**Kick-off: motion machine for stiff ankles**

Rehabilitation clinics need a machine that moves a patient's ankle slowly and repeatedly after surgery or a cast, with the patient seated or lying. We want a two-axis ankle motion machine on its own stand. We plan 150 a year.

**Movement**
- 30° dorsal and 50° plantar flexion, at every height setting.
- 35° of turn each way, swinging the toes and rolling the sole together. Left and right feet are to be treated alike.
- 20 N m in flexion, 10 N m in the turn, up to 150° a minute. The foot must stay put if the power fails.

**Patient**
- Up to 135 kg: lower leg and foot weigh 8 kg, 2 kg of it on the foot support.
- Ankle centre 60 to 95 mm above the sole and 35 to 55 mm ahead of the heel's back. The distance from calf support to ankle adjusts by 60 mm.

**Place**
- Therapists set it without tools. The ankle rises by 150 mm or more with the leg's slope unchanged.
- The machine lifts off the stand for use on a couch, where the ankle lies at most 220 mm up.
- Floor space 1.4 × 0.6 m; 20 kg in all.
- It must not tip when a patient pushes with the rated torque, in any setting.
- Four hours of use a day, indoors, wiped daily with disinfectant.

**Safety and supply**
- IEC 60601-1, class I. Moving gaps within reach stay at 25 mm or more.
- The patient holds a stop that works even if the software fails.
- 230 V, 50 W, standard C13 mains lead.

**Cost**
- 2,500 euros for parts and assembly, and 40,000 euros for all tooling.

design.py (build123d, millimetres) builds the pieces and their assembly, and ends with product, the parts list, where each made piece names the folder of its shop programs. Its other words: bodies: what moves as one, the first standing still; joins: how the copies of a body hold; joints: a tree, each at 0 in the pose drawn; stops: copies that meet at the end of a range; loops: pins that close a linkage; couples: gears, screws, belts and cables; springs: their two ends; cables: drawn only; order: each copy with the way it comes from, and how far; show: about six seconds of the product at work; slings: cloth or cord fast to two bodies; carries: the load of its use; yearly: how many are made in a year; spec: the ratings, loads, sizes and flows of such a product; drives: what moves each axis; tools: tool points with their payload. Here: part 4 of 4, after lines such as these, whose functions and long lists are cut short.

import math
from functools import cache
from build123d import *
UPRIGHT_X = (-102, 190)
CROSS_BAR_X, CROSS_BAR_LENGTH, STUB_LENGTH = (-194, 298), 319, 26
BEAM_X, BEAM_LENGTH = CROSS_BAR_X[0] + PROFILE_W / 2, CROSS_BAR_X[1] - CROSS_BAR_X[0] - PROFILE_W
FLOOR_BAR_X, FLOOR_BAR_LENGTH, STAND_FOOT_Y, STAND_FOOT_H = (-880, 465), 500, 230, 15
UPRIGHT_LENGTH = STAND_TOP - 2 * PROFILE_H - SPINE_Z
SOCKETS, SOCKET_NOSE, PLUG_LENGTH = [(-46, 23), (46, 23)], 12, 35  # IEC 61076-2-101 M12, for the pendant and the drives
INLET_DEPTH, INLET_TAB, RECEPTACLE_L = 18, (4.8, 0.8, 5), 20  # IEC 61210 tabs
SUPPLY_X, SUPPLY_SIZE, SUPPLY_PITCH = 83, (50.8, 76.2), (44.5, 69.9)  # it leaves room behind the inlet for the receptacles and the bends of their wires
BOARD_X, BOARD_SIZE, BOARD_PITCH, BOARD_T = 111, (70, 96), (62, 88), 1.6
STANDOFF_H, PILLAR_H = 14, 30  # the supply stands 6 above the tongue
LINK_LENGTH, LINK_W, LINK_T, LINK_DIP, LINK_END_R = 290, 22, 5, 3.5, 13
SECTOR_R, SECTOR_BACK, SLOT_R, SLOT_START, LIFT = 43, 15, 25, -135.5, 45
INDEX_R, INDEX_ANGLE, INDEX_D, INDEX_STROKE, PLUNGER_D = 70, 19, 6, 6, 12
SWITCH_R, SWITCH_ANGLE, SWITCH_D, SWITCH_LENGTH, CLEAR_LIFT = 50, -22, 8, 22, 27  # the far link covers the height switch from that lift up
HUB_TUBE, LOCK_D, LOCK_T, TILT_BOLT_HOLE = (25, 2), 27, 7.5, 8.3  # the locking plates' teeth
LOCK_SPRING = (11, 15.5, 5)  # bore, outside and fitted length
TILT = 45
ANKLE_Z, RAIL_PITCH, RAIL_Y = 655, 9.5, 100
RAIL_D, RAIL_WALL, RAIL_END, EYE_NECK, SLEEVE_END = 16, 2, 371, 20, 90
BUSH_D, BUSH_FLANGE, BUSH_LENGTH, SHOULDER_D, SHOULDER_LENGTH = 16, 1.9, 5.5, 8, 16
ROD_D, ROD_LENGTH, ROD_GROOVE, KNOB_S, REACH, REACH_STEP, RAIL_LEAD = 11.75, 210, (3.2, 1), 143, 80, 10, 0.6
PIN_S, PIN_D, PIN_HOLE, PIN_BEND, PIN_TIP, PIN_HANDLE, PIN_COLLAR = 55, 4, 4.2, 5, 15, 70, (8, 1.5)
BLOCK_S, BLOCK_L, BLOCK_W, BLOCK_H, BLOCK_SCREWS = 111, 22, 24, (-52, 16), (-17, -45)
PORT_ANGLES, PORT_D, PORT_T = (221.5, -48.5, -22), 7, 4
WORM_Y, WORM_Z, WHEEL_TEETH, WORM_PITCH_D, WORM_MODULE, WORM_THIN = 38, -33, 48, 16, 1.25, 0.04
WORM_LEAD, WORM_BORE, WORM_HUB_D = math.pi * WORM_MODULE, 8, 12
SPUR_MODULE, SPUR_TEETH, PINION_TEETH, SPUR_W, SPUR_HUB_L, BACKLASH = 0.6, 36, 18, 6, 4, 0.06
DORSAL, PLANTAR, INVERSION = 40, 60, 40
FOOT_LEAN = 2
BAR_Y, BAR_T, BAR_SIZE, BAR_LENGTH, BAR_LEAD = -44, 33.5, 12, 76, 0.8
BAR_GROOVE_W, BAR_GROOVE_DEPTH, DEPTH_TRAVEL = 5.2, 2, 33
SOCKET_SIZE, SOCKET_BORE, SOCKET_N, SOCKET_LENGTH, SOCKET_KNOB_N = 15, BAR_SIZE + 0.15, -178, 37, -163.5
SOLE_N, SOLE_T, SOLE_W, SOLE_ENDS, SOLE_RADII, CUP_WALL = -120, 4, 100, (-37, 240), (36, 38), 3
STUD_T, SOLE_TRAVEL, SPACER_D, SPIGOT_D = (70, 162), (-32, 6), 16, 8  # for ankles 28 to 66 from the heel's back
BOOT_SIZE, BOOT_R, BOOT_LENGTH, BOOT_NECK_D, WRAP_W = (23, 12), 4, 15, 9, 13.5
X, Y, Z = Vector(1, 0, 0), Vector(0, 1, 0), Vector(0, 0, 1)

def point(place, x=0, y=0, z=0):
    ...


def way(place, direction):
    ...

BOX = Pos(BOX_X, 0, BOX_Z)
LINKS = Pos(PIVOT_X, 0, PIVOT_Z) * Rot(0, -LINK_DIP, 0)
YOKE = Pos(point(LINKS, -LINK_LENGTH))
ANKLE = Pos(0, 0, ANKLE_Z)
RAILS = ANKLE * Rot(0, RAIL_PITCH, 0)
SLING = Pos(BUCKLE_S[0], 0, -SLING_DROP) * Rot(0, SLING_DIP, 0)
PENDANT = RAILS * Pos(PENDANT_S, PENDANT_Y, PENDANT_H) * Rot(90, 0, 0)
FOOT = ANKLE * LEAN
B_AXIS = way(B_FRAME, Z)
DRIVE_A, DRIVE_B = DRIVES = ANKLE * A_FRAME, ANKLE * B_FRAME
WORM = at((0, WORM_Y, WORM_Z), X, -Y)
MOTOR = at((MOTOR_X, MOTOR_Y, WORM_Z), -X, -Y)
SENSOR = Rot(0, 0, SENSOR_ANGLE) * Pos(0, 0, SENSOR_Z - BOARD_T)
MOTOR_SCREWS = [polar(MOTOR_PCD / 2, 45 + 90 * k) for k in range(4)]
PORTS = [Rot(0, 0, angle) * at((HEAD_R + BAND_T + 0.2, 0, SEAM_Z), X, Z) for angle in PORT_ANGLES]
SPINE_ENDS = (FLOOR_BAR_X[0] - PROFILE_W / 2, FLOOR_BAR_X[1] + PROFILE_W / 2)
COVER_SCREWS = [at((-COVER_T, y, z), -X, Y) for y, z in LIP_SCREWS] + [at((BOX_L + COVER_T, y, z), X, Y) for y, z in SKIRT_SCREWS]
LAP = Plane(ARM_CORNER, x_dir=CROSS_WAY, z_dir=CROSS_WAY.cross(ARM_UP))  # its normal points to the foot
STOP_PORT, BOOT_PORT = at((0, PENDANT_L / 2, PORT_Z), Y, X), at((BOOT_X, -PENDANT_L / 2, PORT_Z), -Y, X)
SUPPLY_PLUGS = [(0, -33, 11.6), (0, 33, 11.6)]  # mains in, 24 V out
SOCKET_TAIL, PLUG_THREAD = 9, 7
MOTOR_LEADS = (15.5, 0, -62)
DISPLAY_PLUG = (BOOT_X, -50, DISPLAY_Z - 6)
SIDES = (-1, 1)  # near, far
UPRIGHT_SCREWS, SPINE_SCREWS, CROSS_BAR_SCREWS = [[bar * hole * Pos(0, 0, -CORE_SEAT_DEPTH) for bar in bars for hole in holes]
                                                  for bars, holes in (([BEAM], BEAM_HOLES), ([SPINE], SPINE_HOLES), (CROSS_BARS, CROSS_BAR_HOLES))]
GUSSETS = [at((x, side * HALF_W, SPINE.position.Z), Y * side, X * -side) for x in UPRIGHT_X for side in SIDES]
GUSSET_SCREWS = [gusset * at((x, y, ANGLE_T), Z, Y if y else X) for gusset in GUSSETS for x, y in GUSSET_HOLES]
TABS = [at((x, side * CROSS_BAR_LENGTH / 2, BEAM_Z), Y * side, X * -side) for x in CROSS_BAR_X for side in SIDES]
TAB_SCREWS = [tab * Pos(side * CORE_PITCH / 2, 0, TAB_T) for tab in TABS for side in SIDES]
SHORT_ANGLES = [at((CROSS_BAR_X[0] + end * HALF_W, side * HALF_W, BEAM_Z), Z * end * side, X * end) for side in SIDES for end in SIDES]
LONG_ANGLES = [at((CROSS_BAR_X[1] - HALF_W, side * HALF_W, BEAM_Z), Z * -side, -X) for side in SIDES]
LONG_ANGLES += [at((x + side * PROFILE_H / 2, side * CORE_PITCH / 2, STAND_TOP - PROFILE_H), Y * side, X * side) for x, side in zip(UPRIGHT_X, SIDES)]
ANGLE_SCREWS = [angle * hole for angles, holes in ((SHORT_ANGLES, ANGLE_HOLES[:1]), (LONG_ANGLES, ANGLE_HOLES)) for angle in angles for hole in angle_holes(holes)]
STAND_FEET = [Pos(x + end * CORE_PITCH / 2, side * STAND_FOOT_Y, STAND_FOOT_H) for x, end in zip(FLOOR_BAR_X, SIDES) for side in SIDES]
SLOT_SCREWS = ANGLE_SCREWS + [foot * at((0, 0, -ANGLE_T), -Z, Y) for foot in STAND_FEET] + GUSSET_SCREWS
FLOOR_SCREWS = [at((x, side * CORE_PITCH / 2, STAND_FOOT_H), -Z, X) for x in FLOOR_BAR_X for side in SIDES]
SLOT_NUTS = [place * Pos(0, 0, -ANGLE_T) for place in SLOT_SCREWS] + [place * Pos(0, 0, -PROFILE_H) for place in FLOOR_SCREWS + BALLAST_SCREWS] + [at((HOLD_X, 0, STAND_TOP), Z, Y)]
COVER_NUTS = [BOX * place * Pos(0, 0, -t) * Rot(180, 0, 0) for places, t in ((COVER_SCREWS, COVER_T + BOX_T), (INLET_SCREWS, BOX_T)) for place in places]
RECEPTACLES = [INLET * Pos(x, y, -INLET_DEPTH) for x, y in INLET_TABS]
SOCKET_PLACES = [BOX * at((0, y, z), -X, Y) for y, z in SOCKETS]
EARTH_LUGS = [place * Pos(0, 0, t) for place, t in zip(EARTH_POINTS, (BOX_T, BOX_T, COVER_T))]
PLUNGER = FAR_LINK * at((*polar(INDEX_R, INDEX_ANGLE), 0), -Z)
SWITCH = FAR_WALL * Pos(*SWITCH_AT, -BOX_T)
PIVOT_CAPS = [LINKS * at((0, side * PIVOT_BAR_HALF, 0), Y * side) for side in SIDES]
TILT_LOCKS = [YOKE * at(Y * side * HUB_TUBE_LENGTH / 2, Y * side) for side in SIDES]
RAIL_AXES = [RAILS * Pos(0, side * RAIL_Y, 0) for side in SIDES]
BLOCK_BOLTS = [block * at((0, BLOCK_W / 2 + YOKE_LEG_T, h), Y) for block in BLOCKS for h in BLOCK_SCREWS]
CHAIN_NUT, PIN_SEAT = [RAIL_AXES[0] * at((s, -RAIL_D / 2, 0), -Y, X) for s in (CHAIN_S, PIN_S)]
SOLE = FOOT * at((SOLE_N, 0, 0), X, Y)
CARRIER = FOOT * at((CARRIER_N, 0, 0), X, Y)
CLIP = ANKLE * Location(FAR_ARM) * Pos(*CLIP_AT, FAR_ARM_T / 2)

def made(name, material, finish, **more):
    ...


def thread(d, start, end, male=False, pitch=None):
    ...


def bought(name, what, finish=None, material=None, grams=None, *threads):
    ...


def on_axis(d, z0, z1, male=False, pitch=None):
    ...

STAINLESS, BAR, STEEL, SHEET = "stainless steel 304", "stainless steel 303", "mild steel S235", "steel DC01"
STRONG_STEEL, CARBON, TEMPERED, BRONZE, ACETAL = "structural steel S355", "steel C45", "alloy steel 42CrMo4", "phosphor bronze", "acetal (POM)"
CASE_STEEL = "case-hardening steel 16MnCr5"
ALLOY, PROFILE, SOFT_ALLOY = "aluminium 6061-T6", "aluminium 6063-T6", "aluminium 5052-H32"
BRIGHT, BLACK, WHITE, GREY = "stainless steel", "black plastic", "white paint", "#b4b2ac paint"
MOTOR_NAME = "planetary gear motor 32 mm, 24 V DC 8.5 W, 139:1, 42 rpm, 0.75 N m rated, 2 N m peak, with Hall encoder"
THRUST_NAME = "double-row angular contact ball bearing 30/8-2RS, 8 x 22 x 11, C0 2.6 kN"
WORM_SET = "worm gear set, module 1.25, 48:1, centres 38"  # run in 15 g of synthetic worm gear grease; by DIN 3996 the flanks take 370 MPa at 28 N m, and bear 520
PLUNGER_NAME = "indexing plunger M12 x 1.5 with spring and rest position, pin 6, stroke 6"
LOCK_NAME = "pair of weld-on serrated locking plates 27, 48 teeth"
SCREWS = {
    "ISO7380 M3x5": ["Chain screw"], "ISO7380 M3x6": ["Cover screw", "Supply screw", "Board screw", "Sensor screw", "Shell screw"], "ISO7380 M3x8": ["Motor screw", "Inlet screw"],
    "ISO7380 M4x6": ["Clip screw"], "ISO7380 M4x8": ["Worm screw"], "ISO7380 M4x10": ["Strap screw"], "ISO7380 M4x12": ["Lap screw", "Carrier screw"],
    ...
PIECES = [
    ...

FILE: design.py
    *[made(name, BAR, BRIGHT) for name in ("Output shaft", "Shaft spacer", "Pivot journal", "Hub cap")], *[made(name, TEMPERED, "chrome") for name in ("Near rod", "Far rod", "Rail eye")],
    *[made(name, ALLOY, "aluminium") for name in ("Pivot cap", "Gear case", "Gear lid", "Spur case", "Motor plate", "Carrier packer")],
    made("Carrier", ALLOY, "anodised aluminium"), made("Rail block", ALLOY, "black anodised aluminium"), made("Pendant holder", SOFT_ALLOY, WHITE),
    *[made(name, ACETAL, BLACK) for name in ("Pivot bush", "Sole spacer")],
    made("Worm shaft", TEMPERED, "steel"), *[made(name, CASE_STEEL, "steel") for name in ("Spur gear", "Pinion")],  # case-hardened: their flanks take 860 MPa at the peak, and bear 1400
    *[made(name, "ABS", "white plastic") for name in ("Front shell", "Back shell")],
    *[made(name, "PA12", BLACK) for name in ("Band A", "Band B")],
    *[made(name, "PA12", "#30363a plastic") for name in ("Pendant back", "Pendant front")],
    made("Sole", "ABS", "#e2d6bc plastic"), made("Cushion", "foam", "#d6c6ac foam"),
    *[made(name, "fabric", "#3f7ba0 fabric") for name in ("Calf pad", "Pad binding")],
    *[made(name, "fabric", "black fabric") for name in ("Ankle end strap", "Knee end strap", "Forefoot strap", "Instep strap")],
    made("Forefoot flap", "fabric", "#4a4a54 fabric"), *[made(name, "fabric", "#a81c2c fabric") for name in ("Cable wrap", "Cable tag")],
    *[bought(name, what, "zinc steel" if what.startswith("ISO") else None) for what, names in SCREWS.items() for name in names],
    bought("Slot nut", "T-slot nut with spring ball, slot 6, M5", "zinc steel", STEEL, 2, on_axis(5, -1.8, -5.3)),
    bought("Socket nut", "DIN 929 weld nut M5", BRIGHT, STAINLESS, 2, on_axis(5, 0, 4)),
    bought("Rail nut", "DIN 929 weld nut M6", BRIGHT, STAINLESS, 3, on_axis(6, 0, 5)),
    *[bought(name, f"DIN 603 square neck bolt M{d} x {length}", BRIGHT, STAINLESS, None, on_axis(d, 28 - length, -length, True)) for name, d, length in (("Lift bolt", 6, 150), ("Tilt bolt", 8, 160))],
    bought("Worm", f"case-hardened, ground worm of a {WORM_SET}", "steel", CASE_STEEL), bought("Worm key", "DIN 6885 A parallel key 2 x 2 x 14", "steel", CARBON),
    bought("Worm wheel", f"throated CuSn12Ni wheel of a {WORM_SET}, finish-bored", "bronze", BRONZE),
    *[bought(f"Thrust bearing {part} ring", THRUST_NAME, "steel", "bearing steel 100Cr6", grams) for part, grams in (("outer", 14), ("inner", 6))],
    bought("Rail set screw", "ISO 4028 dog point set screw M6 x 8", BRIGHT, STAINLESS, None, on_axis(6, 6.5, 0, True)),
    bought("Stop pin", "ISO 8734 hardened dowel pin 5 x 14", "steel", "bearing steel 100Cr6"),
    bought("Plunger body", PLUNGER_NAME, BRIGHT, STAINLESS, None, on_axis(PLUNGER_D, 17, -LINK_T, True, 1.5)), bought("Plunger pin", PLUNGER_NAME, BLACK, STAINLESS, 14),
    bought("Link lock plate", LOCK_NAME, BRIGHT, STAINLESS), bought("Yoke lock plate", LOCK_NAME, BRIGHT, STAINLESS),
    bought("Lock spring", "crest-to-crest wave spring for bore 16, free length 9, 12 N/mm", BRIGHT, "stainless spring steel 301", 1),
    bought("Stand foot", "screw-on rubber foot 30 x 15", "black rubber", "rubber", 10),
    bought("Rubber foot", "screw-on rubber foot 17 x 12", "black rubber", "rubber", 2),
    bought("Ribbed mat", "ribbed rubber matting 4 mm, 136 x 124", "black rubber", "rubber", 65),
    bought("Box knob", "knurled knob M6 x 15 with 50 mm neck", BLACK, None, 27, on_axis(6, 0, -15, True)),
    bought("Rail knob", "lobe knob 22, M6 x 12", BLACK, None, 8, on_axis(6, 0, -12, True)),
    bought("Depth knob", "lobe knob 21, M5 x 13", BLACK, None, 7, on_axis(5, 0, -13, True)),
    bought("Stand knob", "lobe knob 21, M5 x 20", BLACK, None, 8, on_axis(5, 0, -20, True)),
    bought("Star knob", "star knob 36, M8 x 16 with steel neck", BLACK, None, 45, on_axis(8, 0, -16, True)),
    bought("Sole knob", "knurled knob 17, female M5", BLACK, None, 4, on_axis(5, 0, 11)),
    bought("Sole disc", "flat knurled nut 35, M5", BLACK, None, 8, on_axis(5, 0, 6)),
    bought("Lift lever", "adjustable clamping lever 55, female M6", BLACK, None, 30, on_axis(6, 0, 12)),
    bought("Tilt lever", "adjustable clamping lever 60, female M8", BLACK, None, 50, on_axis(8, 0, 20)),
    bought("Shoulder screw", "ISO 7379 shoulder screw 8 x 16, M6", BRIGHT, STAINLESS, 13, on_axis(6, -SHOULDER_LENGTH, -SHOULDER_LENGTH - 11, True)),
    bought("Journal washer", "ISO 7093 washer 6.4 x 18 x 1.6", BRIGHT, STAINLESS),
    bought("Journal bush", "flanged polymer plain bush 10 x 12 x 6, flange 18 x 1", "dark grey plastic", ACETAL),
    bought("Worm washer", "ISO 7093 washer 4.3 x 12 x 1", BRIGHT, STAINLESS),
    bought("Shim", "shim ring 15 x 20 x 1", "steel", STEEL),  # picked from 0.7 to 1.5 to leave the end float
    bought("Saddle washer", "saddle washer for 16 mm tube, M5", "black anodised aluminium", ALLOY),
    bought("Rail cap", "ribbed tube end plug 16 x 2, chromed", "chrome", "PA6"),
    bought("Chain", "link chain 1.4, nine links", BRIGHT, STAINLESS), bought("Pin collar", "push-on shaft collar 4 x 8 x 1.5", BRIGHT, STAINLESS),
    bought("Buckle", "weld-on cam buckle clip for 30 mm webbing", BRIGHT, STAINLESS, 30), bought("Strap ring", "rectangular strap ring 31 x 8 x 3", BRIGHT, STAINLESS),
    bought("Strap guide", "rectangular strap ring 39 x 8 x 3", BRIGHT, STAINLESS),
    bought("Gear motor", MOTOR_NAME, "zinc steel", None, 235, *[thread(3, (x, y, 0), (x, y, -6.5)) for x, y in MOTOR_SCREWS]),
    bought("Motor shaft", MOTOR_NAME, "steel", CARBON, 5),
    bought("Power supply", "medical power supply 100-240 V AC to 24 V 65 W, 3 x 2 in, with insulating cover", "dark grey plastic", None, 110),
    bought("Mains inlet", "screw-on IEC 60320 C14 inlet 250 V 10 A with two fuses T 1 A and two-pole switch", BLACK, "PA6 V0", 30),
    bought("Board pillar", "hexagon pillar M3 x 30, male-female", "brass", "brass C360", None, on_axis(3, 0, -6, True), on_axis(3, PILLAR_H, PILLAR_H - 8)),
    bought("Earth lug", "crimp ring terminal M4", "tin", "copper"), bought("Tab receptacle", "fully insulated crimp receptacle 4.8 x 0.8", "red plastic", None, 1),
    *[bought(f"{name} socket", f"sealed M12 panel socket with leads, {ways}-way, 30 V 1.5 A", "nickel", None, 16, on_axis(12, 0, -SOCKET_TAIL, True, 1), on_axis(12, SOCKET_NOSE, 3, False, 1))
      for name, ways in (("Pendant", 8), ("Drive", 12))],
    *[bought(f"{name} plug", f"moulded-on M12 plug, {ways}-way, 30 V 1.5 A", BLACK, None, 12, on_axis(12, 0, -PLUG_THREAD, True, 1)) for name, ways in (("Pendant", 8), ("Drive", 12))],
    bought("Height switch", "inductive proximity switch M8 x 22, flush, 2 mm, 24 V PNP normally open", BRIGHT, None, 8, on_axis(SWITCH_D, SWITCH_LENGTH - 2, 0, True, 1)),
    bought("Cable boot", "slide-in strain relief boot for 4.5 mm cable", "black rubber", "rubber"), bought("Grommet", "slide-in strain relief grommet for 4.5 mm cable", "black rubber", "rubber"),
    bought("Cable clip", "P-clip for 4.5 mm cable", "white plastic", "PA6"), bought("Pendant boot", "slide-in strain relief boot for 4 mm cable, oval", "black rubber", "rubber"),
    bought("Display", "4.3 inch serial touch display module with processor, 5 V 1.3 W", "#b9bcc8 plastic", None, 95),
    bought("Stop button", "latching stop push button M10, two normally closed contacts, 30 V 1 A", BLACK, None, 6, on_axis(10, 0, -7, True, 1)),
    bought("Button nut", "panel nut M10 x 1", "brass", "brass C360", None, on_axis(10, 0, 2.5, False, 1))]


def copies(name, count, first=1):
    return [f"{name}-{k}" for k in range(first, first + count)]


def of_drive(k, *names):
    """The copies of drive A (0) or B (1); a name may come with the number that each drive has."""
    counted = [name if isinstance(name, tuple) else (name, 1) for name in names]
    return [copy for name, count in counted for copy in copies(name, count, k * count + 1)]


def ones(*names):
    return [f"{name}-1" for name in names]


def pairs(*names):
    return [copy for name in names for copy in copies(name, 2)]


def drive_case(k):
    return of_drive(k, "Gear case", "Gear lid", ("Lid screw", 4), ("Output bearing outer ring", 2), "Thrust bearing outer ring", "Tail bearing outer ring", "Bearing retainer",
                    ("Retainer screw", 2), "Spur case", "Motor plate", ("Mount screw", 3), "Gear motor", ("Motor screw", 4), "Sensor board", ("Sensor screw", 2), "Front shell", "Back shell",
                    ("Shell screw", 6), ("Tip screw", 2))


def drive_output(k):
    return of_drive(k, "Output shaft", ("Output bearing inner ring", 2), "Worm wheel", "Stop pin", "Shim", "Magnet", "Shaft spacer", "Output hub")


def drive_joins(k):
    case, shaft, wheel, worm_shaft = of_drive(k, "Gear case", "Output shaft", "Worm wheel", "Worm shaft")
    front_outer, _, *others = of_drive(k, ("Output bearing outer ring", 2), "Thrust bearing outer ring", "Tail bearing outer ring", ("Output bearing inner ring", 2),
                                       "Thrust bearing inner ring", "Stop pin")
    seats = zip([front_outer, *others], (case, case, case, shaft, shaft, worm_shaft, wheel))
    return [*[[a, b, "press"] for a, b in seats], [*of_drive(k, "Magnet"), shaft, "glue"], [*of_drive(k, "Pinion", "Motor shaft"), "glue"]]


def put(names, direction=None, travel=40):
    names = [names] if isinstance(names, str) else list(names)
    return {"put": names, **({"from": list(Vector(direction).normalized()), "travel": travel} if direction is not None else {})}


def put_each(name, places, travel=40, axis=Z, first=1):
    """One step for each direction that the copies come from."""
    steps = {}
    for copy, place in zip(copies(name, len(places), first), places):
        steps.setdefault(tuple(round(v, 4) + 0 for v in way(place, axis)), []).append(copy)
    return [put(names, direction, travel) for direction, names in steps.items()]


def group(name, steps, direction, travel):
    return [{"group": name, "steps": steps}, put(f"@{name}", direction, travel)]


def drive_steps(k):
    drive, one = DRIVES[k], lambda *names: of_drive(k, *names)
    out, arm = way(drive, Z), way(drive, X)
    (front_outer, back_outer), (front_inner, back_inner) = [one((name, 2)) for name in ("Output bearing outer ring", "Output bearing inner ring")]
    screws, tips = one(("Shell screw", 6)), one(("Tip screw", 2))
    return [
        put(one("Gear case")),
        put(one("Tail bearing outer ring", "Tail bearing inner ring"), arm, 70), put([front_outer, front_inner], -out, 50),
        *group(f"wheel {k + 1}", [put(one("Output shaft")), put(one("Worm wheel"), -out, 30), put(one("Stop pin"), -out, 20),
                                  put(one("Shim"), -out, 15), put([back_outer, back_inner], -out, 15), put(one("Magnet"), -out, 10)], -out, 70),
        # The thrust bearing is pressed on by its inner ring, with the shaft's tail on the anvil
        {"group": f"worm {k + 1}", "steps": [put(one("Worm shaft")), put(one("Worm key"), way(drive * WORM, X), 10), put(one("Worm"), arm, 60),
                                             put(one("Thrust bearing outer ring", "Thrust bearing inner ring"), arm, 25)]},
        # The worm is wound into the wheel, while a sleeve on the outer ring pushes the bearing home in its H7 seat
        {**put(f"@worm {k + 1}", arm, 60), "lead": WORM_LEAD, "at": list(point(drive * WORM))},
        *[put(one(name), arm, 20) for name in ("Bearing retainer", ("Retainer screw", 2), "Spur gear", "Worm washer", "Worm screw", "Spur case")],
        *group(f"motor {k + 1}", [put(one("Gear motor", "Motor shaft")), put(one("Motor plate"), -arm, 20), put(one(("Motor screw", 4)), -arm, 15), put(one("Pinion"), -arm, 15)], arm, 30),
        put(one(("Mount screw", 3)), arm, 30),
        *[put(one(name), -out, 20) for name in ("Gear lid", ("Lid screw", 4), "Sensor board", ("Sensor screw", 2))],
        put(one("Back shell"), -out, 40), put(screws[3:], -out, 30),
        # The cables are laid in and plugged to the sensor board while the front is open
        put(("Band A-1", "Band B-1")[k], out, 50), put((pairs("Cable boot"), "Grommet-1")[k], out, 20),
        put(one("Front shell"), out, 70), put(screws[:3] + tips[:1], out, 30), put(tips[1], -out, 30),
        put(one("Shaft spacer"), out, 30)]


ALONG, RAIL_UP, SOLE_OUT, TOES = way(RAILS, X), way(RAILS, Z), way(FOOT, X), way(FOOT, Z)


def angle_nuts(where, screws=ANGLE_SCREWS, first=1):
    """The slot nuts of the angles' or gussets' screws for which where(place, the slot's direction) holds."""
    return [f"Slot nut-{k}" for k, place in enumerate(screws, first) if where(place.position, way(place, X))]


FIRST_GUSSET_SCREW = len(ANGLE_SCREWS) + len(STAND_FEET) + 1
UPRIGHT_NUTS, SPINE_NUTS = [angle_nuts(lambda p, slot: abs(slot.dot(along)) > 0.5, GUSSET_SCREWS, FIRST_GUSSET_SCREW) for along in (Z, X)]

STAND_STEPS = [
    put("Beam-1"), put(angle_nuts(lambda p, slot: abs(slot.X) > 0.5 and p.X > BEAM_X), -X, BEAM_LENGTH + 20),
    put("Cross bar-1", -X), put("Cross bar-2", X), *put_each("Cross bar screw", CROSS_BAR_SCREWS, 60),
    put("Beam stub-1", -X), put(angle_nuts(lambda p, slot: abs(slot.X) > 0.5 and p.X < BEAM_X), -X), put(pairs("Upright"), -Z, 30), put(copies("Upright screw", 4), Z, 35),
    *[put(angle_nuts(lambda p, slot: slot.dot(end) > 0.5), end, length) for end, length in ((-Y, CROSS_BAR_LENGTH / 2), (Y, CROSS_BAR_LENGTH / 2), (-Z, UPRIGHT_LENGTH + 20))],
    *put_each("Short angle", SHORT_ANGLES, 60, X + Y), *put_each("Long angle", LONG_ANGLES, 60, X + Y), *put_each("Slot screw", ANGLE_SCREWS, 12),
    put(UPRIGHT_NUTS, -Z, 70), put("Spine-1", -Z, 20), put(copies("Spine screw", 4), -Z, 35), put(SPINE_NUTS, X, SPINE_ENDS[1] - UPRIGHT_X[0] + 50), *put_each("Gusset", GUSSETS, 20),
    *put_each("Slot screw", GUSSET_SCREWS, 12, first=FIRST_GUSSET_SCREW), *[put(copies("Slot nut", 2, len(SLOT_SCREWS) + k), X * end, 40) for k, end in zip((1, 3), SIDES)],
    put(pairs("Floor bar"), -Z, 20), put(copies("Floor bar screw", 4), -Z, 35),
    *[put(copies("Slot nut", 2, len(SLOT_SCREWS + FLOOR_SCREWS) + k), Y * end, FLOOR_BAR_LENGTH / 2) for k, end in zip((1, 3), SIDES)],
    put(pairs("Ballast"), Z, 20), put(copies("Ballast screw", 4), Z, 35),
    put(copies("Slot nut", 4, len(ANGLE_SCREWS) + 1), Y, FLOOR_BAR_LENGTH + 20), put(copies("Stand foot", 4), -Z, 20), put(copies("Slot screw", 4, len(ANGLE_SCREWS) + 1), -Z, 25),
    put(f"Slot nut-{len(SLOT_NUTS)}", Y, CROSS_BAR_LENGTH / 2 + 20), *put_each("Retaining tab", TABS, 20), *put_each("Tab screw", TAB_SCREWS, 20)]
BASE_STEPS = [
    *group("base frame", [put("Base loop-1"), put("Tongue bar-1", X), put("Tongue-1", X), put(copies("Rubber foot", 6), -Z, 20), put(copies("Foot screw", 6), -Z, 25)], Z, 60),
    put("Stand knob-1", Z, 30),
    *group("box", [
        put("Box tray-1"), put("Nut bar-1", -Z, 20), put("Index plate-1", -Y, 20), put(ones("Pivot bar", "Clamp tube"), -Y, 140),
        put(copies("Standoff", 8) + pairs("Earth stud"), -Z, 20), *put_each("Cover nut", COVER_NUTS, 8), put(["Ribbed mat-1", *pairs("Box foot")], -Z, 20),
        put("Height switch-1", -Y, 25), put("Switch nut-1", -Y, 15),
        put(pairs("Earth lug"), Z, 110), put(pairs("Earth nut"), Z, 110), put("Mains inlet-1", X), put(pairs("Inlet screw"), X, 15),
        put(copies("Tab receptacle", 3), -X, 10),
        put(ones("Pendant socket", "Drive socket"), -X, 20), put(pairs("Panel nut"), X, 7.5),
        put("Power supply-1", Z, 110), put(copies("Supply screw", 4), Z, 110), put(copies("Board pillar", 4), Z, 110), put("Main board-1", Z, 70), put(copies("Board screw", 4), Z, 70),
        *group("links", [put("Link brace-1"), put("Near link-1", -Y), put("Far link-1", Y), put("Link lock plate-1", Y), put("Link lock plate-2", -Y)], Z, 130),
        *put_each("Pivot cap", PIVOT_CAPS), *put_each("Pivot screw", PIVOT_CAPS), *group("plunger", [put(ones("Plunger body", "Plunger pin")), put("Plunger nut-1", -Y, 20)], Y, 20),
        put("Lift bolt-1", -Y, 160), put("Lift washer-1", Y), put("Lift lever-1", Y),
        *group("cover", [put("Box cover-1"), put("Earth stud-3", Z, 20), put("Cover gasket-1", -Z, 100), put("Earth lug-3", -Z, 15), put("Earth nut-3", -Z, 15)], Z, 100),
        *put_each("Cover screw", COVER_SCREWS, 15)], X, 320),
    put(pairs("Box knob"), Z, 80)]
FRAME_STEPS = [
    *group("yoke", [put("Yoke tube-1"), put("Yoke lock plate-1", -Y), put("Yoke lock plate-2", Y), put("Yoke web-1", X), put("Yoke leg-1", -Y), put("Yoke leg-2", Y),
                    put("Rail block-1", -Y), put("Rail block-2", Y), *put_each("Block screw", BLOCK_BOLTS, 20), *put_each("Lock spring", TILT_LOCKS, 10)], Z, 60),
    put("Tilt bolt-1", Y, 170), put("Tilt washer-1", -Y), put("Tilt lever-1", -Y, 25),
    *group("near rail", [put("Near rail-1"), put(copies("Buckle", 2) + ["Rail nut-1"], RAIL_UP), put("Rail cap-1", ALONG)], ALONG, 120),
    *group("far rail", [put("Far rail-1"), put(copies("Buckle", 2, 3) + ["Rail nut-2"], RAIL_UP), put("Rail cap-2", ALONG)], ALONG, 50),
    put(pairs("Rail set screw"), RAIL_UP, 15),
    *group("near rod", [put("Near rod-1"), put("Rail eye-1", -ALONG), put("Eye pin-1", -Y), put("Pivot bush-1", -Y), put("Pivot bush-2", Y)], -ALONG, 220),
    *group("far rod", [put("Far rod-1"), put("Rail eye-2", -ALONG), put("Eye pin-2", -Y), put("Journal bush-1", -Y), put("Journal bush-2", Y), put("Rod sleeve-1", ALONG, 220)], -ALONG, 150),
    put(pairs("Rail knob"), RAIL_UP), put("Drag screw-1", -RAIL_UP, 10), put("Drag nut-1", -RAIL_UP, 10),
    *group("pin", [put("Safety pin-1"), put("Pin collar-2", Y, 30), put("Chain-1", Y, 30), put("Pin collar-1", Y, 30), put("Chain screw-1", -Y, 10), put("Chain nut-1", Y, 10)], -Y, 24),
    put("Saddle washer-2", Y), put("Torque post-1", Y), put("Saddle washer-1", -Y)]

ANKLE_STEPS = [
    *group("drive A", [
        *drive_steps(0), put("Torque arm-1", -Y), put(pairs("Torque arm screw"), -Y),
        *group("far arm", [put("Far arm-1"), put("Output hub-1", -Y), put("Cable clip-1", -Y), put("Clip screw-1", -Y)], -Y, 30), put("Pivot journal-1", -Y)], Y, 200),
    put("Journal washer-1", -Y), put("Journal screw-1", -Y), put("Torque screw-1", -Y, 45),
    put("Near arm-1", -X, 260), put("Lap pin-1", LAP.z_dir, 15), put(pairs("Lap screw"), LAP.z_dir, 15), put("Shoulder screw-1", -Y), put("Pivot nut-1", Y, 15),
    {"group": "drive B", "steps": [
        *drive_steps(1), put("Dowel-1", -B_AXIS, 20),
        *group("lever", [put("Lever-1"), put("Output hub-2", B_AXIS), put("Bar socket-1", SOLE_OUT), put("Socket nut-1", TOES)], B_AXIS, 30),
        put("Hub cap-1", B_AXIS), put("Hub screw-1", B_AXIS)]},
    {"put": ["@drive B"], "path": [list(B_AXIS * 40), [0, 0, 200]]}, put(ones("Star knob", "Pad screw"), -B_AXIS),
    *group("footplate", [
        put("Cross plate-1"), put("Slide bar-1", -SOLE_OUT), put(pairs("Strap ring"), SOLE_OUT), *[put(names, -SOLE_OUT, 90) for names in ("Carrier packer-1", "Carrier-1", copies("Carrier screw", 4))],
        *group("sole", [put("Sole-1"), put(pairs("Sole spacer"), -SOLE_OUT), put(pairs("Sole screw"), SOLE_OUT), put("Cushion-1", SOLE_OUT, 90)], SOLE_OUT, 60),
        put(ones("Sole disc", "Sole knob"), -SOLE_OUT), *[{"put": [strap], "in_place": "threaded"} for strap in ones("Forefoot strap", "Forefoot flap")],
        *[step for k, side in enumerate(SIDES, 1) for step in group(f"strap clamp {k}", [put(f"Strap plate-{k}"), put(f"Strap guide-{k}", Y * side)], TOES, 180)],
        put(pairs("Strap screw"), -SOLE_OUT), {"put": ["Instep strap-1"], "in_place": "threaded"}], SOLE_OUT, 70),
    put("Depth knob-1", TOES)]
LAST_STEPS = [
    *[{"put": [strap], "in_place": "threaded"} for strap in ones("Ankle end strap", "Knee end strap")],
    *group("pad", [put("Calf pad-1"), put("Pad binding-1", -Y), put("Pad binding-2", Y)], way(RAILS * SLING, Z), 100),
    put("Pendant holder-1", -Y), put(pairs("Holder screw"), -Y),
    *group("pendant", [put("Pendant back-1"), put("Pendant boot-1", -Y), put("Stop button-1", RAIL_UP), put("Button nut-1", -RAIL_UP, 20), put("Display-1", -Y),
                       put("Pendant front-1", -Y), put(copies("Pendant screw", 4), Y), {"put": ["Cable wrap-1"], "in_place": "wound"}, put("Cable tag-1", -Y)], RAIL_UP, 260),
    {"put": ones("Pendant plug", "Drive plug"), "path": [[-90, 0, 0], [0, 0, -150]]}]


def cable(d, finish, *runs):
    """Each run is a body, a frame, and points with directions in that frame."""
    return {"d": d, "finish": finish, "through": [[body, list(point(frame, *p)), list(way(frame, v).normalized())] for body, frame, points in runs for p, v in points]}


COIL_LINE, COIL_Y, COIL_R, COIL_PITCH = [(79, 508), (83, 470), (89, 425), (100, 372), (117, 333), (137, 320), (158, 338), (171, 370), (178, 398)], -127, 8, 5


def coil():
    """The turns of the pendant's coiled cable, as it hangs."""
    spine = Edge.make_spline([Vector(x, COIL_Y, z) for x, z in COIL_LINE])
    quarters, points = 4 * round(spine.length / COIL_PITCH), []
    for k in range(quarters + 1):
        centre, along = spine.position_at(k / quarters), spine.tangent_at(k / quarters)
        out = (-Y).rotate(Axis((0, 0, 0), along), 90 * k)
        r = COIL_R * min(1, k / 3, (quarters - k) / 3)
        points.append((centre + out * r, along.cross(out) * 2 * math.pi * r + along * COIL_PITCH))
    return points


DRIVE_PLUGS = {"feed": (47, 0), "motor": (40.5, 8), "onward": (40.5, -8)}  # on the sensor board
BOARD_PLUGS = {"supply": (-8, 41), "drives": (-18, 22), "pendant": (-18, -24), "height": (-28, 8)}  # on the main board
WORLD, MAIN_BOARD = Location(), BOX * Pos(BOARD_X, 0, STANDOFF_H + PILLAR_H + BOARD_T)
BOOT_IN, BOOT_OUT, PLUG_TAIL = (0, 0, -PORT_T - 1.5), (0, 0, 24.5), (0, 0, SOCKET_NOSE + PLUG_LENGTH)
WIRE_END, SUPPLY_PLUG_Z = (0, 0, -RECEPTACLE_L), STANDOFF_H + SUPPLY_PLUGS[0][2]
LEAD_D = 0.8  # AWG 28, good for 1 A; eleven lie in a 4.5 jacket


def plug(name):
    return tuple(point(SENSOR, *DRIVE_PLUGS[name], BOARD_T))


def loom(*runs):
    return [cable(LEAD_D, colour, *[(body, Pos(way(runs[0][1], (side * 0.3,) * 3)) * frame, points) for body, frame, points in runs])
            for side, colour in zip(SIDES, ("red plastic", "black plastic"))]


def board_leads(name, ways, cores, *runs):
    """Cores side by side to a socket of the main board, each (pin, colour); pin 1 lies toward +y."""
    x, y = BOARD_PLUGS[name]
    return [cable(LEAD_D, f"{colour} plastic", *[("base", Pos(way(frame, Y * (0.5 - k))) * frame, points) for frame, points in runs],
                  ("base", MAIN_BOARD, [((x, y + ways + 1 - 2 * pin, 5), -Z)])) for k, (pin, colour) in enumerate(cores)]


def socket_leads(socket, name, ways, plus):
    y, z = socket
    route = [((SOCKET_TAIL, y, z), X), ((28, y, 17), X), ((50, y, 19), (1, 0, 0.3)), ((64, y, 45), Z), ((76, 0.75 * y, 66), (0.8, -y / 75, 0))]
    return board_leads(name, ways, [(plus, "red"), (plus + 1, "black")], (BOX, route))


def motor_lead(body, drive):
    return loom((body, drive, [(plug("motor"), Z), ((44, -13, -34), (1, 0.7, 0.1)), ((62, -6.1, -33), (1, 0.12, 0)), ((100, 1.8, -33), X)]),
                 (body, drive * MOTOR, [(MOTOR_LEADS, (-0.6, 0, -1))]))


# Mains, 100 to 240 V, 0.6 A: inlet, two fuses, two-pole switch, insulated receptacles, supply. The earth wire goes to its own stud in the tray; a second stud bonds the cover.
# 24 V, 2.7 A: supply to the main board's J1 and its 1.25 A fuse. Behind relay K1 and 3.4 ohms against inrush it feeds both H-bridges, limited to 0.43 A for A and 0.22 A for B.
# 5 V, 1 A: converter on the main board, for the controller, the display, both sensor boards and both motor encoders.
# Motor A: bridge U2, J2, M12 socket, eleven-core drive cable, sensor board A, motor lead. Its encoder, angle sensor and inclinometer come back the same way.
# Motor B: bridge U3, J2, drive cable, sensor board A, six-core link cable, sensor board B, motor lead. Likewise its encoder and angle sensor.
# Display and stop button: J3, M12 socket, coiled cable. The button latches. One contact is in series with K1's coil: pressed or unplugged, it cuts both motors.
# The controller reads that line too, and the display reports the second contact; either one, or a silent display, shuts both bridges off and drops K1.
# Height switch: 24 V, J5; unplugged, it reads as low. The controller takes the links to be as low as the switch allows and the reach to be full,
# reads the rails' slope from the inclinometer, and ends plantar flexion with the bracket 25 clear of base and stand.
# The controller takes the bracket's own weight off drive A's current, and holds the ankle's torque to the same limit both ways.
# Axis B is skew, so its turn also flexes the foot, by skew_flexion(). Drive A moves in step and takes that back, so that a left and a right foot, which turn B opposite ways,
# keep the flexion that is set. The displayed angle and the dorsal and plantar limits are the sole's: A's sensor plus skew_flexion() of B's. B stops where A can't follow.
# The worms lock themselves, so there are no brakes.
CABLES = [
    *[cable(1.8, colour, ("base", receptacle, [(WIRE_END, -Z)]), ("base", BOX, [*route, ((SUPPLY_X + x + 7, y, SUPPLY_PLUG_Z + rise), -X), ((SUPPLY_X + x, SUPPLY_PLUGS[0][1], SUPPLY_PLUG_Z), -Z)]))
      for receptacle, route, x, y, rise, colour in ((RECEPTACLES[0], [((114, -26, 22), (0, -1, 0.4)), ((105, -36, 28), (-1, 0, 0.3))], 4, -34, 7, "brown plastic"),
                                                    (RECEPTACLES[1], [((114, -25, 32), (0, -1, 0.4)), ((105, -33, 36), (-1, 0, 0.1))], -4, -33, 10, "blue plastic"))],
    cable(1.8, "yellow plastic", ("base", RECEPTACLES[2], [(WIRE_END, -Z)]), ("base", BOX, [((114, 17, 15), -Z), ((124, 21, 6), (1, 0.4, -0.1))]), ("base", EARTH_LUGS[0], [((16, 0, 2), -X)])),
    cable(1.8, "yellow plastic", ("base", EARTH_LUGS[1], [((16, 0, 2), X)]), ("base", BOX, [((95, -56, 12), (-1, 0, 0.8)), ((72, -57, 45), Z), ((95, -55, 80), (1, 0, 0.8))]),
          ("base", EARTH_LUGS[2], [((16, 0, 2), -X)])),
    *[cable(1.8, colour, ("base", BOX, [((SUPPLY_X + x, SUPPLY_PLUGS[1][1], SUPPLY_PLUG_Z), Z), ((SUPPLY_X + x + 8, 33, SUPPLY_PLUG_Z + 7.5 - x / 2), X), ((106 + x, 43, 35 - x / 2), (0.1, 1, 0.3)),
                                         ((106 + x, 54, 50), Z), ((104 + x, 48, 64), -Y)]),
            ("base", MAIN_BOARD, [((BOARD_PLUGS["supply"][0] + x, BOARD_PLUGS["supply"][1], 10), -Z)]))
      for x, colour in ((-2, "red plastic"), (2, "black plastic"))],
    *socket_leads(SOCKETS[0], "pendant", 6, 1), *socket_leads(SOCKETS[1], "drives", 11, 5),
    *board_leads("height", 3, [(1, "brown"), (2, "blue"), (3, "black")], (SWITCH, [((0, 0, SWITCH_LENGTH), Z)]),
                 (BOX, [((88, 38.5, 35), (-0.8, -0.3, 1)), ((78, 32, 40), (-1, -0.7, 0.1)), ((70, 22, 47), (0, -0.4, 1)), ((77, 12, 59), (1, -0.5, 0))])),
    cable(4.5, "white plastic", ("base", SOCKET_PLACES[1], [(PLUG_TAIL, Z)]),
          ("base", WORLD, [((240, 45, 500), (-1, 0, -0.4)), ((200, 42, 490), -X), ((130, 42, 489), -X), ((110, 62, 489), Y), ((130, 82, 489), X), ((150, 82, 489), X),
                           ((170, 102, 490), Y), ((150, 122, 490), -X), ((110, 125, 492), (-1, 0.3, 0.1))]),  # slack for the lift and the reach
          ("slide", WORLD, [((58, 161, 525), (-0.5, 0.3, 1)), ((50, 166, 560), (0, 0, 1))]), ("slide", DRIVE_A * PORTS[1], [(BOOT_OUT, -Z), (BOOT_IN, -Z)])),
    *loom(("slide", DRIVE_A * PORTS[1], [(BOOT_IN, -Z)]), ("slide", DRIVE_A, [(plug("feed"), -Z)])),
    *motor_lead("slide", DRIVE_A),
    *loom(("slide", DRIVE_A, [(plug("onward"), Z), ((15, -49, -38), (-1, -0.6, 0.2)), ((0, -54.2, -36), -X), ((-18, -46, -36), (-1, 0.9, 0)), ((-30, -34.5, -36), (-1, 0.3, 0))]),
          ("slide", DRIVE_A * PORTS[0], [(BOOT_IN, Z)])),
    cable(4.5, "white plastic", ("slide", DRIVE_A * PORTS[0], [(BOOT_IN, Z), (BOOT_OUT, Z)]), ("slide", WORLD, [((-88, 184, 603), Y), ((-86, 203, 622), Z), ((-80, 184, 641), (0.3, -1, 0))]),
          ("bracket", WORLD, [((-61, 136, 624), (0, -0.9, -0.3))]), ("bracket", CLIP, [((4.5, -8.5, 3.5), -X), ((-4.5, -8.5, 3.5), -X)]),
          ("bracket", WORLD, [((-130, 125, 606), (-1, 0.2, -0.3)), ((-200, 124, 563), (-1, -0.1, -0.7)), ((-221, 119, 553), (-1, -0.3, 0)), ((-239, 111, 573), (0, -0.2, 1)),
                              ((-232, 104, 602), (0, -0.1, 1)), ((-241, 98, 640), (0.1, 0, 1)), ((-212, 99, 676), (1, 0, 0.2))]),
          ("bracket", DRIVE_B * PORTS[2], [((0, 0, 3), -Z), (BOOT_IN, -Z)])),
    *loom(("bracket", DRIVE_B * PORTS[2], [(BOOT_IN, -Z)]), ("bracket", DRIVE_B, [((38, -27, -37), (-0.6, -1, -0.3)), (plug("feed"), -Z)])),
    *motor_lead("bracket", DRIVE_B),
    cable(4, "black rubber", ("yoke", PENDANT, [(DISPLAY_PLUG, Y * -1)]), ("yoke", PENDANT * BOOT_PORT, [((0, 0, -4), Z), ((0, 0, BOOT_LENGTH), Z)]), ("yoke", WORLD, coil()),
          ("base", WORLD, [((167, -118, 425), (-0.7, 0.1, 1)), ((160, -108, 462), (0.1, 0.3, 1)), ((190, -80, 486), (1, 0.7, 0)), ((235, -54, 497), (1, 0.3, 0.45))]),
          ("base", SOCKET_PLACES[0], [(PLUG_TAIL, -Z)])),
    *[cable(LEAD_D, colour, ("yoke", PENDANT, [((DISPLAY_PLUG[0] + 5 + x, *DISPLAY_PLUG[1:]), (0, 1, -0.5)), ((x, 0, 8), Y)]), ("yoke", PENDANT * STOP_PORT, [((x, 0, -18), Z)]))
      for x, colour in ((-2.4, "red plastic"), (-0.8, "black plastic"), (0.8, "yellow plastic"), (2.4, "blue plastic"))]]

REST_FLEXION = RAIL_PITCH + FOOT_LEAN
DRIVE_JOINTS = ("flexion", "inversion")


def skew_flexion(turn):
    toes = TOES.rotate(Axis((0, 0, 0), B_AXIS), turn)
    return math.degrees(math.atan2(toes.X, toes.Z)) + FOOT_LEAN


def foot_move(dorsal, turn, seconds):
    """Both drives in step, to that flexion of the sole and that turn of drive B."""
    return {"move": {"flexion": round(REST_FLEXION + dorsal - skew_flexion(turn), 1), "inversion": turn}, "seconds": seconds}


def hinge(name, on, moves, place, axis, **more):
    return {"name": name, "type": "hinge", "on": on, "moves": moves, "at": list(place.position), "axis": list(axis), **more}


def slide(name, on, moves, place, axis, **more):
    return {**hinge(name, on, moves, place, axis, **more), "type": "slide"}


product = {
    "name": "Two-axis ankle motion machine on its stand",
    "yearly": 150,
    "pieces": {name: piece for entry in PIECES for name, piece in entry.items()},
    "bodies": {
        "base": ["Beam-1"],
        "links": pairs("Link lock plate") + ones("Near link", "Far link", "Plunger body", "Plunger nut", "Link brace", "Tilt bolt", "Tilt washer", "Tilt lever"),
        "plunger": ["Plunger pin-1"],
        "yoke": ones("Yoke web", "Yoke tube", "Near rail", "Far rail", "Drag nut", "Drag screw", "Chain", "Chain nut", "Chain screw", "Ankle end strap",
                     "Knee end strap", "Calf pad", "Pendant holder", "Pendant back", "Pendant front", "Display", "Stop button", "Button nut", "Pendant boot", "Cable wrap", "Cable tag")
        + pairs("Yoke leg", "Yoke lock plate", "Lock spring", "Rail block", "Rail set screw", "Rail nut", "Rail knob", "Rail cap", "Holder screw", "Pad binding") + copies("Block screw", 4)
        + copies("Buckle", 4) + copies("Pendant screw", 4),
        "pin": ["Safety pin-1", *pairs("Pin collar")],
        "near rod": ones("Near rod", "Rail eye", "Eye pin") + pairs("Pivot bush"),
        "slide": ["Far rod-1", "Rail eye-2", "Eye pin-2"] + pairs("Journal bush", "Saddle washer", "Torque arm screw", "Cable boot")
        + ones("Rod sleeve", "Torque post", "Torque screw", "Torque arm", "Band A") + drive_case(0),
        "bracket": drive_output(0) + drive_case(1) + pairs("Lap screw")
        + ones("Pivot journal", "Journal washer", "Journal screw", "Shoulder screw", "Near arm", "Far arm", "Lap pin", "Pivot nut", "Dowel", "Star knob", "Pad screw", "Cable clip", "Clip screw", "Band B", "Grommet"),
        "lever": drive_output(1) + ones("Lever", "Hub cap", "Hub screw", "Bar socket", "Socket nut", "Depth knob"),
        "carrier": ones("Slide bar", "Cross plate", "Carrier packer", "Carrier", "Forefoot strap", "Forefoot flap", "Instep strap") + pairs("Strap ring", "Strap plate", "Strap guide", "Strap screw")
        + copies("Carrier screw", 4),
        "sole": ones("Sole", "Cushion", "Sole disc", "Sole knob") + pairs("Sole spacer", "Sole screw"),
        **{f"{joint} worm": of_drive(k, "Worm shaft", "Worm key", "Worm", "Spur gear", "Worm washer", "Worm screw", "Thrust bearing inner ring", "Tail bearing inner ring") for k, joint in enumerate(DRIVE_JOINTS)},
        **{f"{joint} motor": of_drive(k, "Motor shaft", "Pinion") for k, joint in enumerate(DRIVE_JOINTS)}},
    "joins": [
        *[["Base loop-1", bar, "rests"] for bar in pairs("Cross bar")],
        # MIG welds on the painted steel, TIG welds on the stainless; 309L filler where the two meet, 2209 filler on the duplex far link
        *[[f"{a}-1", b, "weld"] for a, others in (
            ("Tongue bar", ones("Base loop", "Tongue")), ("Box tray", ones("Nut bar", "Index plate", "Pivot bar", "Clamp tube")), ("Link brace", ones("Near link", "Far link")),
            ("Near link", ["Link lock plate-1"]), ("Far link", ["Link lock plate-2"]), ("Yoke tube", ["Yoke web-1", *pairs("Yoke lock plate")]), ("Yoke web", pairs("Yoke leg")),
            ("Near rail", copies("Buckle", 2) + ["Rail nut-1"]), ("Far rail", copies("Buckle", 2, 3) + ["Rail nut-2"]), ("Far arm", ["Output hub-1"]),
            ("Lever", ["Output hub-2", "Bar socket-1"]), ("Bar socket", ["Socket nut-1"]), ("Cross plate", ["Slide bar-1", *pairs("Strap ring")])) for b in others],
        *[[plate, guide, "weld"] for plate, guide in zip(pairs("Strap plate"), pairs("Strap guide"))],
        *[[part, "Box tray-1", "press"] for part in copies("Cover nut", 6) + copies("Standoff", 8) + pairs("Earth stud")], ["Earth stud-3", "Box cover-1", "press"],
        *[[receptacle, "Mains inlet-1", "press"] for receptacle in copies("Tab receptacle", 3)],
        ["Ribbed mat-1", "Box tray-1", "glue"], ["Cover gasket-1", "Box cover-1", "glue"], *[[foot, "Nut bar-1", "glue"] for foot in pairs("Box foot")],
        ["Rail cap-1", "Near rail-1", "press"], ["Rail cap-2", "Far rail-1", "press"],
        *[[collar, "Safety pin-1", "press"] for collar in pairs("Pin collar")],
        *[[strap, f"Buckle-{k + n}", "clamp"] for k, strap in enumerate(ones("Ankle end strap", "Knee end strap"), 1) for n in (0, 2)],
        *[["Calf pad-1", part, "sew"] for part in ones("Ankle end strap", "Knee end strap") + pairs("Pad binding")],
        ["Pendant back-1", "Pendant holder-1", "rests"], ["Cable tag-1", "Cable wrap-1", "sew"],  # the wrap closes by hook and loop
        *[join for k, rod in enumerate(ones("Near rod", "Far rod"), 1) for join in ([f"Rail eye-{k}", rod, "glue"], [f"Eye pin-{k}", rod, "press"])],
        *[[bush, eye, "press"] for name, eye in zip(("Pivot bush", "Journal bush"), pairs("Rail eye")) for bush in pairs(name)],
        *drive_joins(0), *drive_joins(1), ["Dowel-1", "Gear lid-2", "press"], ["Lap pin-1", "Far arm-1", "press"],
        *[["Instep strap-1", ring, "tie"] for ring in pairs("Strap ring")],
        ["Cushion-1", "Sole-1", "glue"]],
    "joints": [
        slide("index", "links", "plunger", PLUNGER, Y, range=[0, INDEX_STROKE], holds_by=ones("Plunger pin", "Plunger body")),
        # The lever takes up the play; the pin holds the height in steps of 9 degrees
        hinge("lift", "base", "links", LINKS, Y, range=[0, LIFT], after={"index": INDEX_STROKE}, holds_by=ones("Plunger pin", "Box tray")),
        # It locks in steps of 7.5 degrees; with the lever slack, the lock springs bend the links, 17 and 24 N/mm, outward, and the teeth part by 1.5 on each side
        hinge("tilt", "links", "yoke", YOKE, Y, range=[-TILT, 0], after={"index": INDEX_STROKE, "lift": LIFT}, holds_by=ones("Link lock plate", "Yoke lock plate")),
        slide("pin", "yoke", "pin", PIN_SEAT, -Y, range=[0, PIN_TIP + RAIL_D / 2 + 1], loose=True),
        slide("reach", "yoke", "slide", RAIL_AXES[1] * Pos(BLOCK_S, 0, 0), -ALONG, range=[0, REACH], holds_by=["Rail knob-2", "Far rod-1"]),
        slide("near reach", "yoke", "near rod", RAIL_AXES[0] * Pos(BLOCK_S, 0, 0), -ALONG, range=[0, REACH], holds_by=["Rail knob-1", "Near rod-1"]),
        # The height switch frees the whole plantar range from this lift up; below it the controller stops short of the base
        hinge("flexion", "slide", "bracket", ANKLE, Y, range=[REST_FLEXION - PLANTAR, REST_FLEXION + DORSAL], after={"index": INDEX_STROKE, "lift": CLEAR_LIFT}),
        hinge("inversion", "bracket", "lever", DRIVE_B, B_AXIS, range=[-INVERSION, INVERSION]),
        slide("depth", "lever", "carrier", FOOT * Pos(SOCKET_KNOB_N, BAR_Y, BAR_T), SOLE_OUT, range=[0, DEPTH_TRAVEL], holds_by=["Depth knob-1", "Slide bar-1"]),
        slide("length", "carrier", "sole", CARRIER * Pos(0, STUD_T[1], 0), TOES, range=list(SOLE_TRAVEL), holds_by=["Sole knob-1", "Carrier-1"]),
        *[hinge(f"{joint} {part}", on, f"{joint} {part}", drive * place, way(drive, X))
          for joint, on, drive in zip(DRIVE_JOINTS, ("slide", "bracket"), DRIVES) for part, place in (("worm", WORM), ("motor", MOTOR))]],
    "stops": [
        *[{"joint": "index", "at": end, "between": ones("Plunger pin", "Plunger body")} for end in (0, INDEX_STROKE)],
        *[{"joint": "lift", "at": angle, "between": ["Near link-1", "Lift bolt-1"]} for angle in (0, LIFT)],
        *[{"joint": "tilt", "at": angle, "between": ["Yoke web-1", "Near link-1"]} for angle in (-TILT, 0)],
        {"joint": "reach", "at": 0, "between": ["Rod sleeve-1", "Far rail-1"]}, {"joint": "reach", "at": REACH, "between": ["Near rod-1", "Drag screw-1"]},
        *[{"joint": "depth", "at": end, "between": ["Slide bar-1", "Depth knob-1"]} for end in (0, DEPTH_TRAVEL)],
        *[{"joint": "length", "at": end, "between": ["Sole spacer-2", "Carrier-1"]} for end in SOLE_TRAVEL]],
    "springs": [{"copy": spring, "from": ["yoke", list(point(lock, 0, 0, LOCK_T - LOCK_SPRING[2]))], "to": ["links", list(point(lock, 0, 0, LOCK_T))]}
                for spring, lock in zip(pairs("Lock spring"), TILT_LOCKS)],
    "slings": [["Chain-1", "yoke", "pin"]],
    "loops": [{"between": ["near rod", "bracket"], "at": list(RAIL_AXES[0].position), "axis": list(Y)}],
    "couples": [couple for k, (joint, hand) in enumerate(zip(DRIVE_JOINTS, (-1, 1))) for couple in (
        {"follows": f"{joint} worm", "drive": joint, "ratio": hand * WHEEL_TEETH, "between": of_drive(k, "Worm", "Worm wheel")},
        {"follows": f"{joint} motor", "drive": f"{joint} worm", "ratio": -SPUR_TEETH / PINION_TEETH, "between": of_drive(k, "Pinion", "Spur gear")})],
    # 0.75 N m x 2 x 48 x 0.40 = 28 N m at 2.5 degrees a second: 20 for the ankle and 7 for bracket and foot. The bridges' current limits, 0.43 and 0.22 A, set the peaks
    "drives": [{"joint": "flexion", "by": of_drive(0, "Gear motor", "Motor shaft"), "rated": 28, "peak": 36, "speed": 2.5},
               {"joint": "inversion", "by": of_drive(1, "Gear motor", "Motor shaft"), "rated": 10, "peak": 15, "speed": 2.5}],
    "tools": [{"on": "Sole-1", "at": list(point(SOLE, 0, 60, 45)), "payload_kg": 2}],
    # Lower leg and foot of a 135 kg patient
    "carries": [{"on": ones("Near rail", "Far rail"), "newtons": 60}, {"on": ["Sole-1"], "newtons": 20}],
    "cables": CABLES,
    "order": STAND_STEPS + BASE_STEPS + FRAME_STEPS + ANKLE_STEPS + LAST_STEPS,
    "show": [foot_move(35, 0, 1.3), foot_move(-20, 0, 1.6), foot_move(0, -35, 1.2), foot_move(0, 20, 1.3), foot_move(-REST_FLEXION, 0, 0.8)],
    "spec": {"grams": 19500, "volts": 230, "watts": 50,
             "loads": [{"on": "Sole-1", "newtons": 154, "way": list(-SOLE_OUT), "at": list(point(SOLE, 0, 130, SOLE_T))},  # rated torque, at the ball of the foot
                       {"joint": "flexion", "newton_metres": 20}, {"joint": "inversion", "newton_metres": 10}]}}
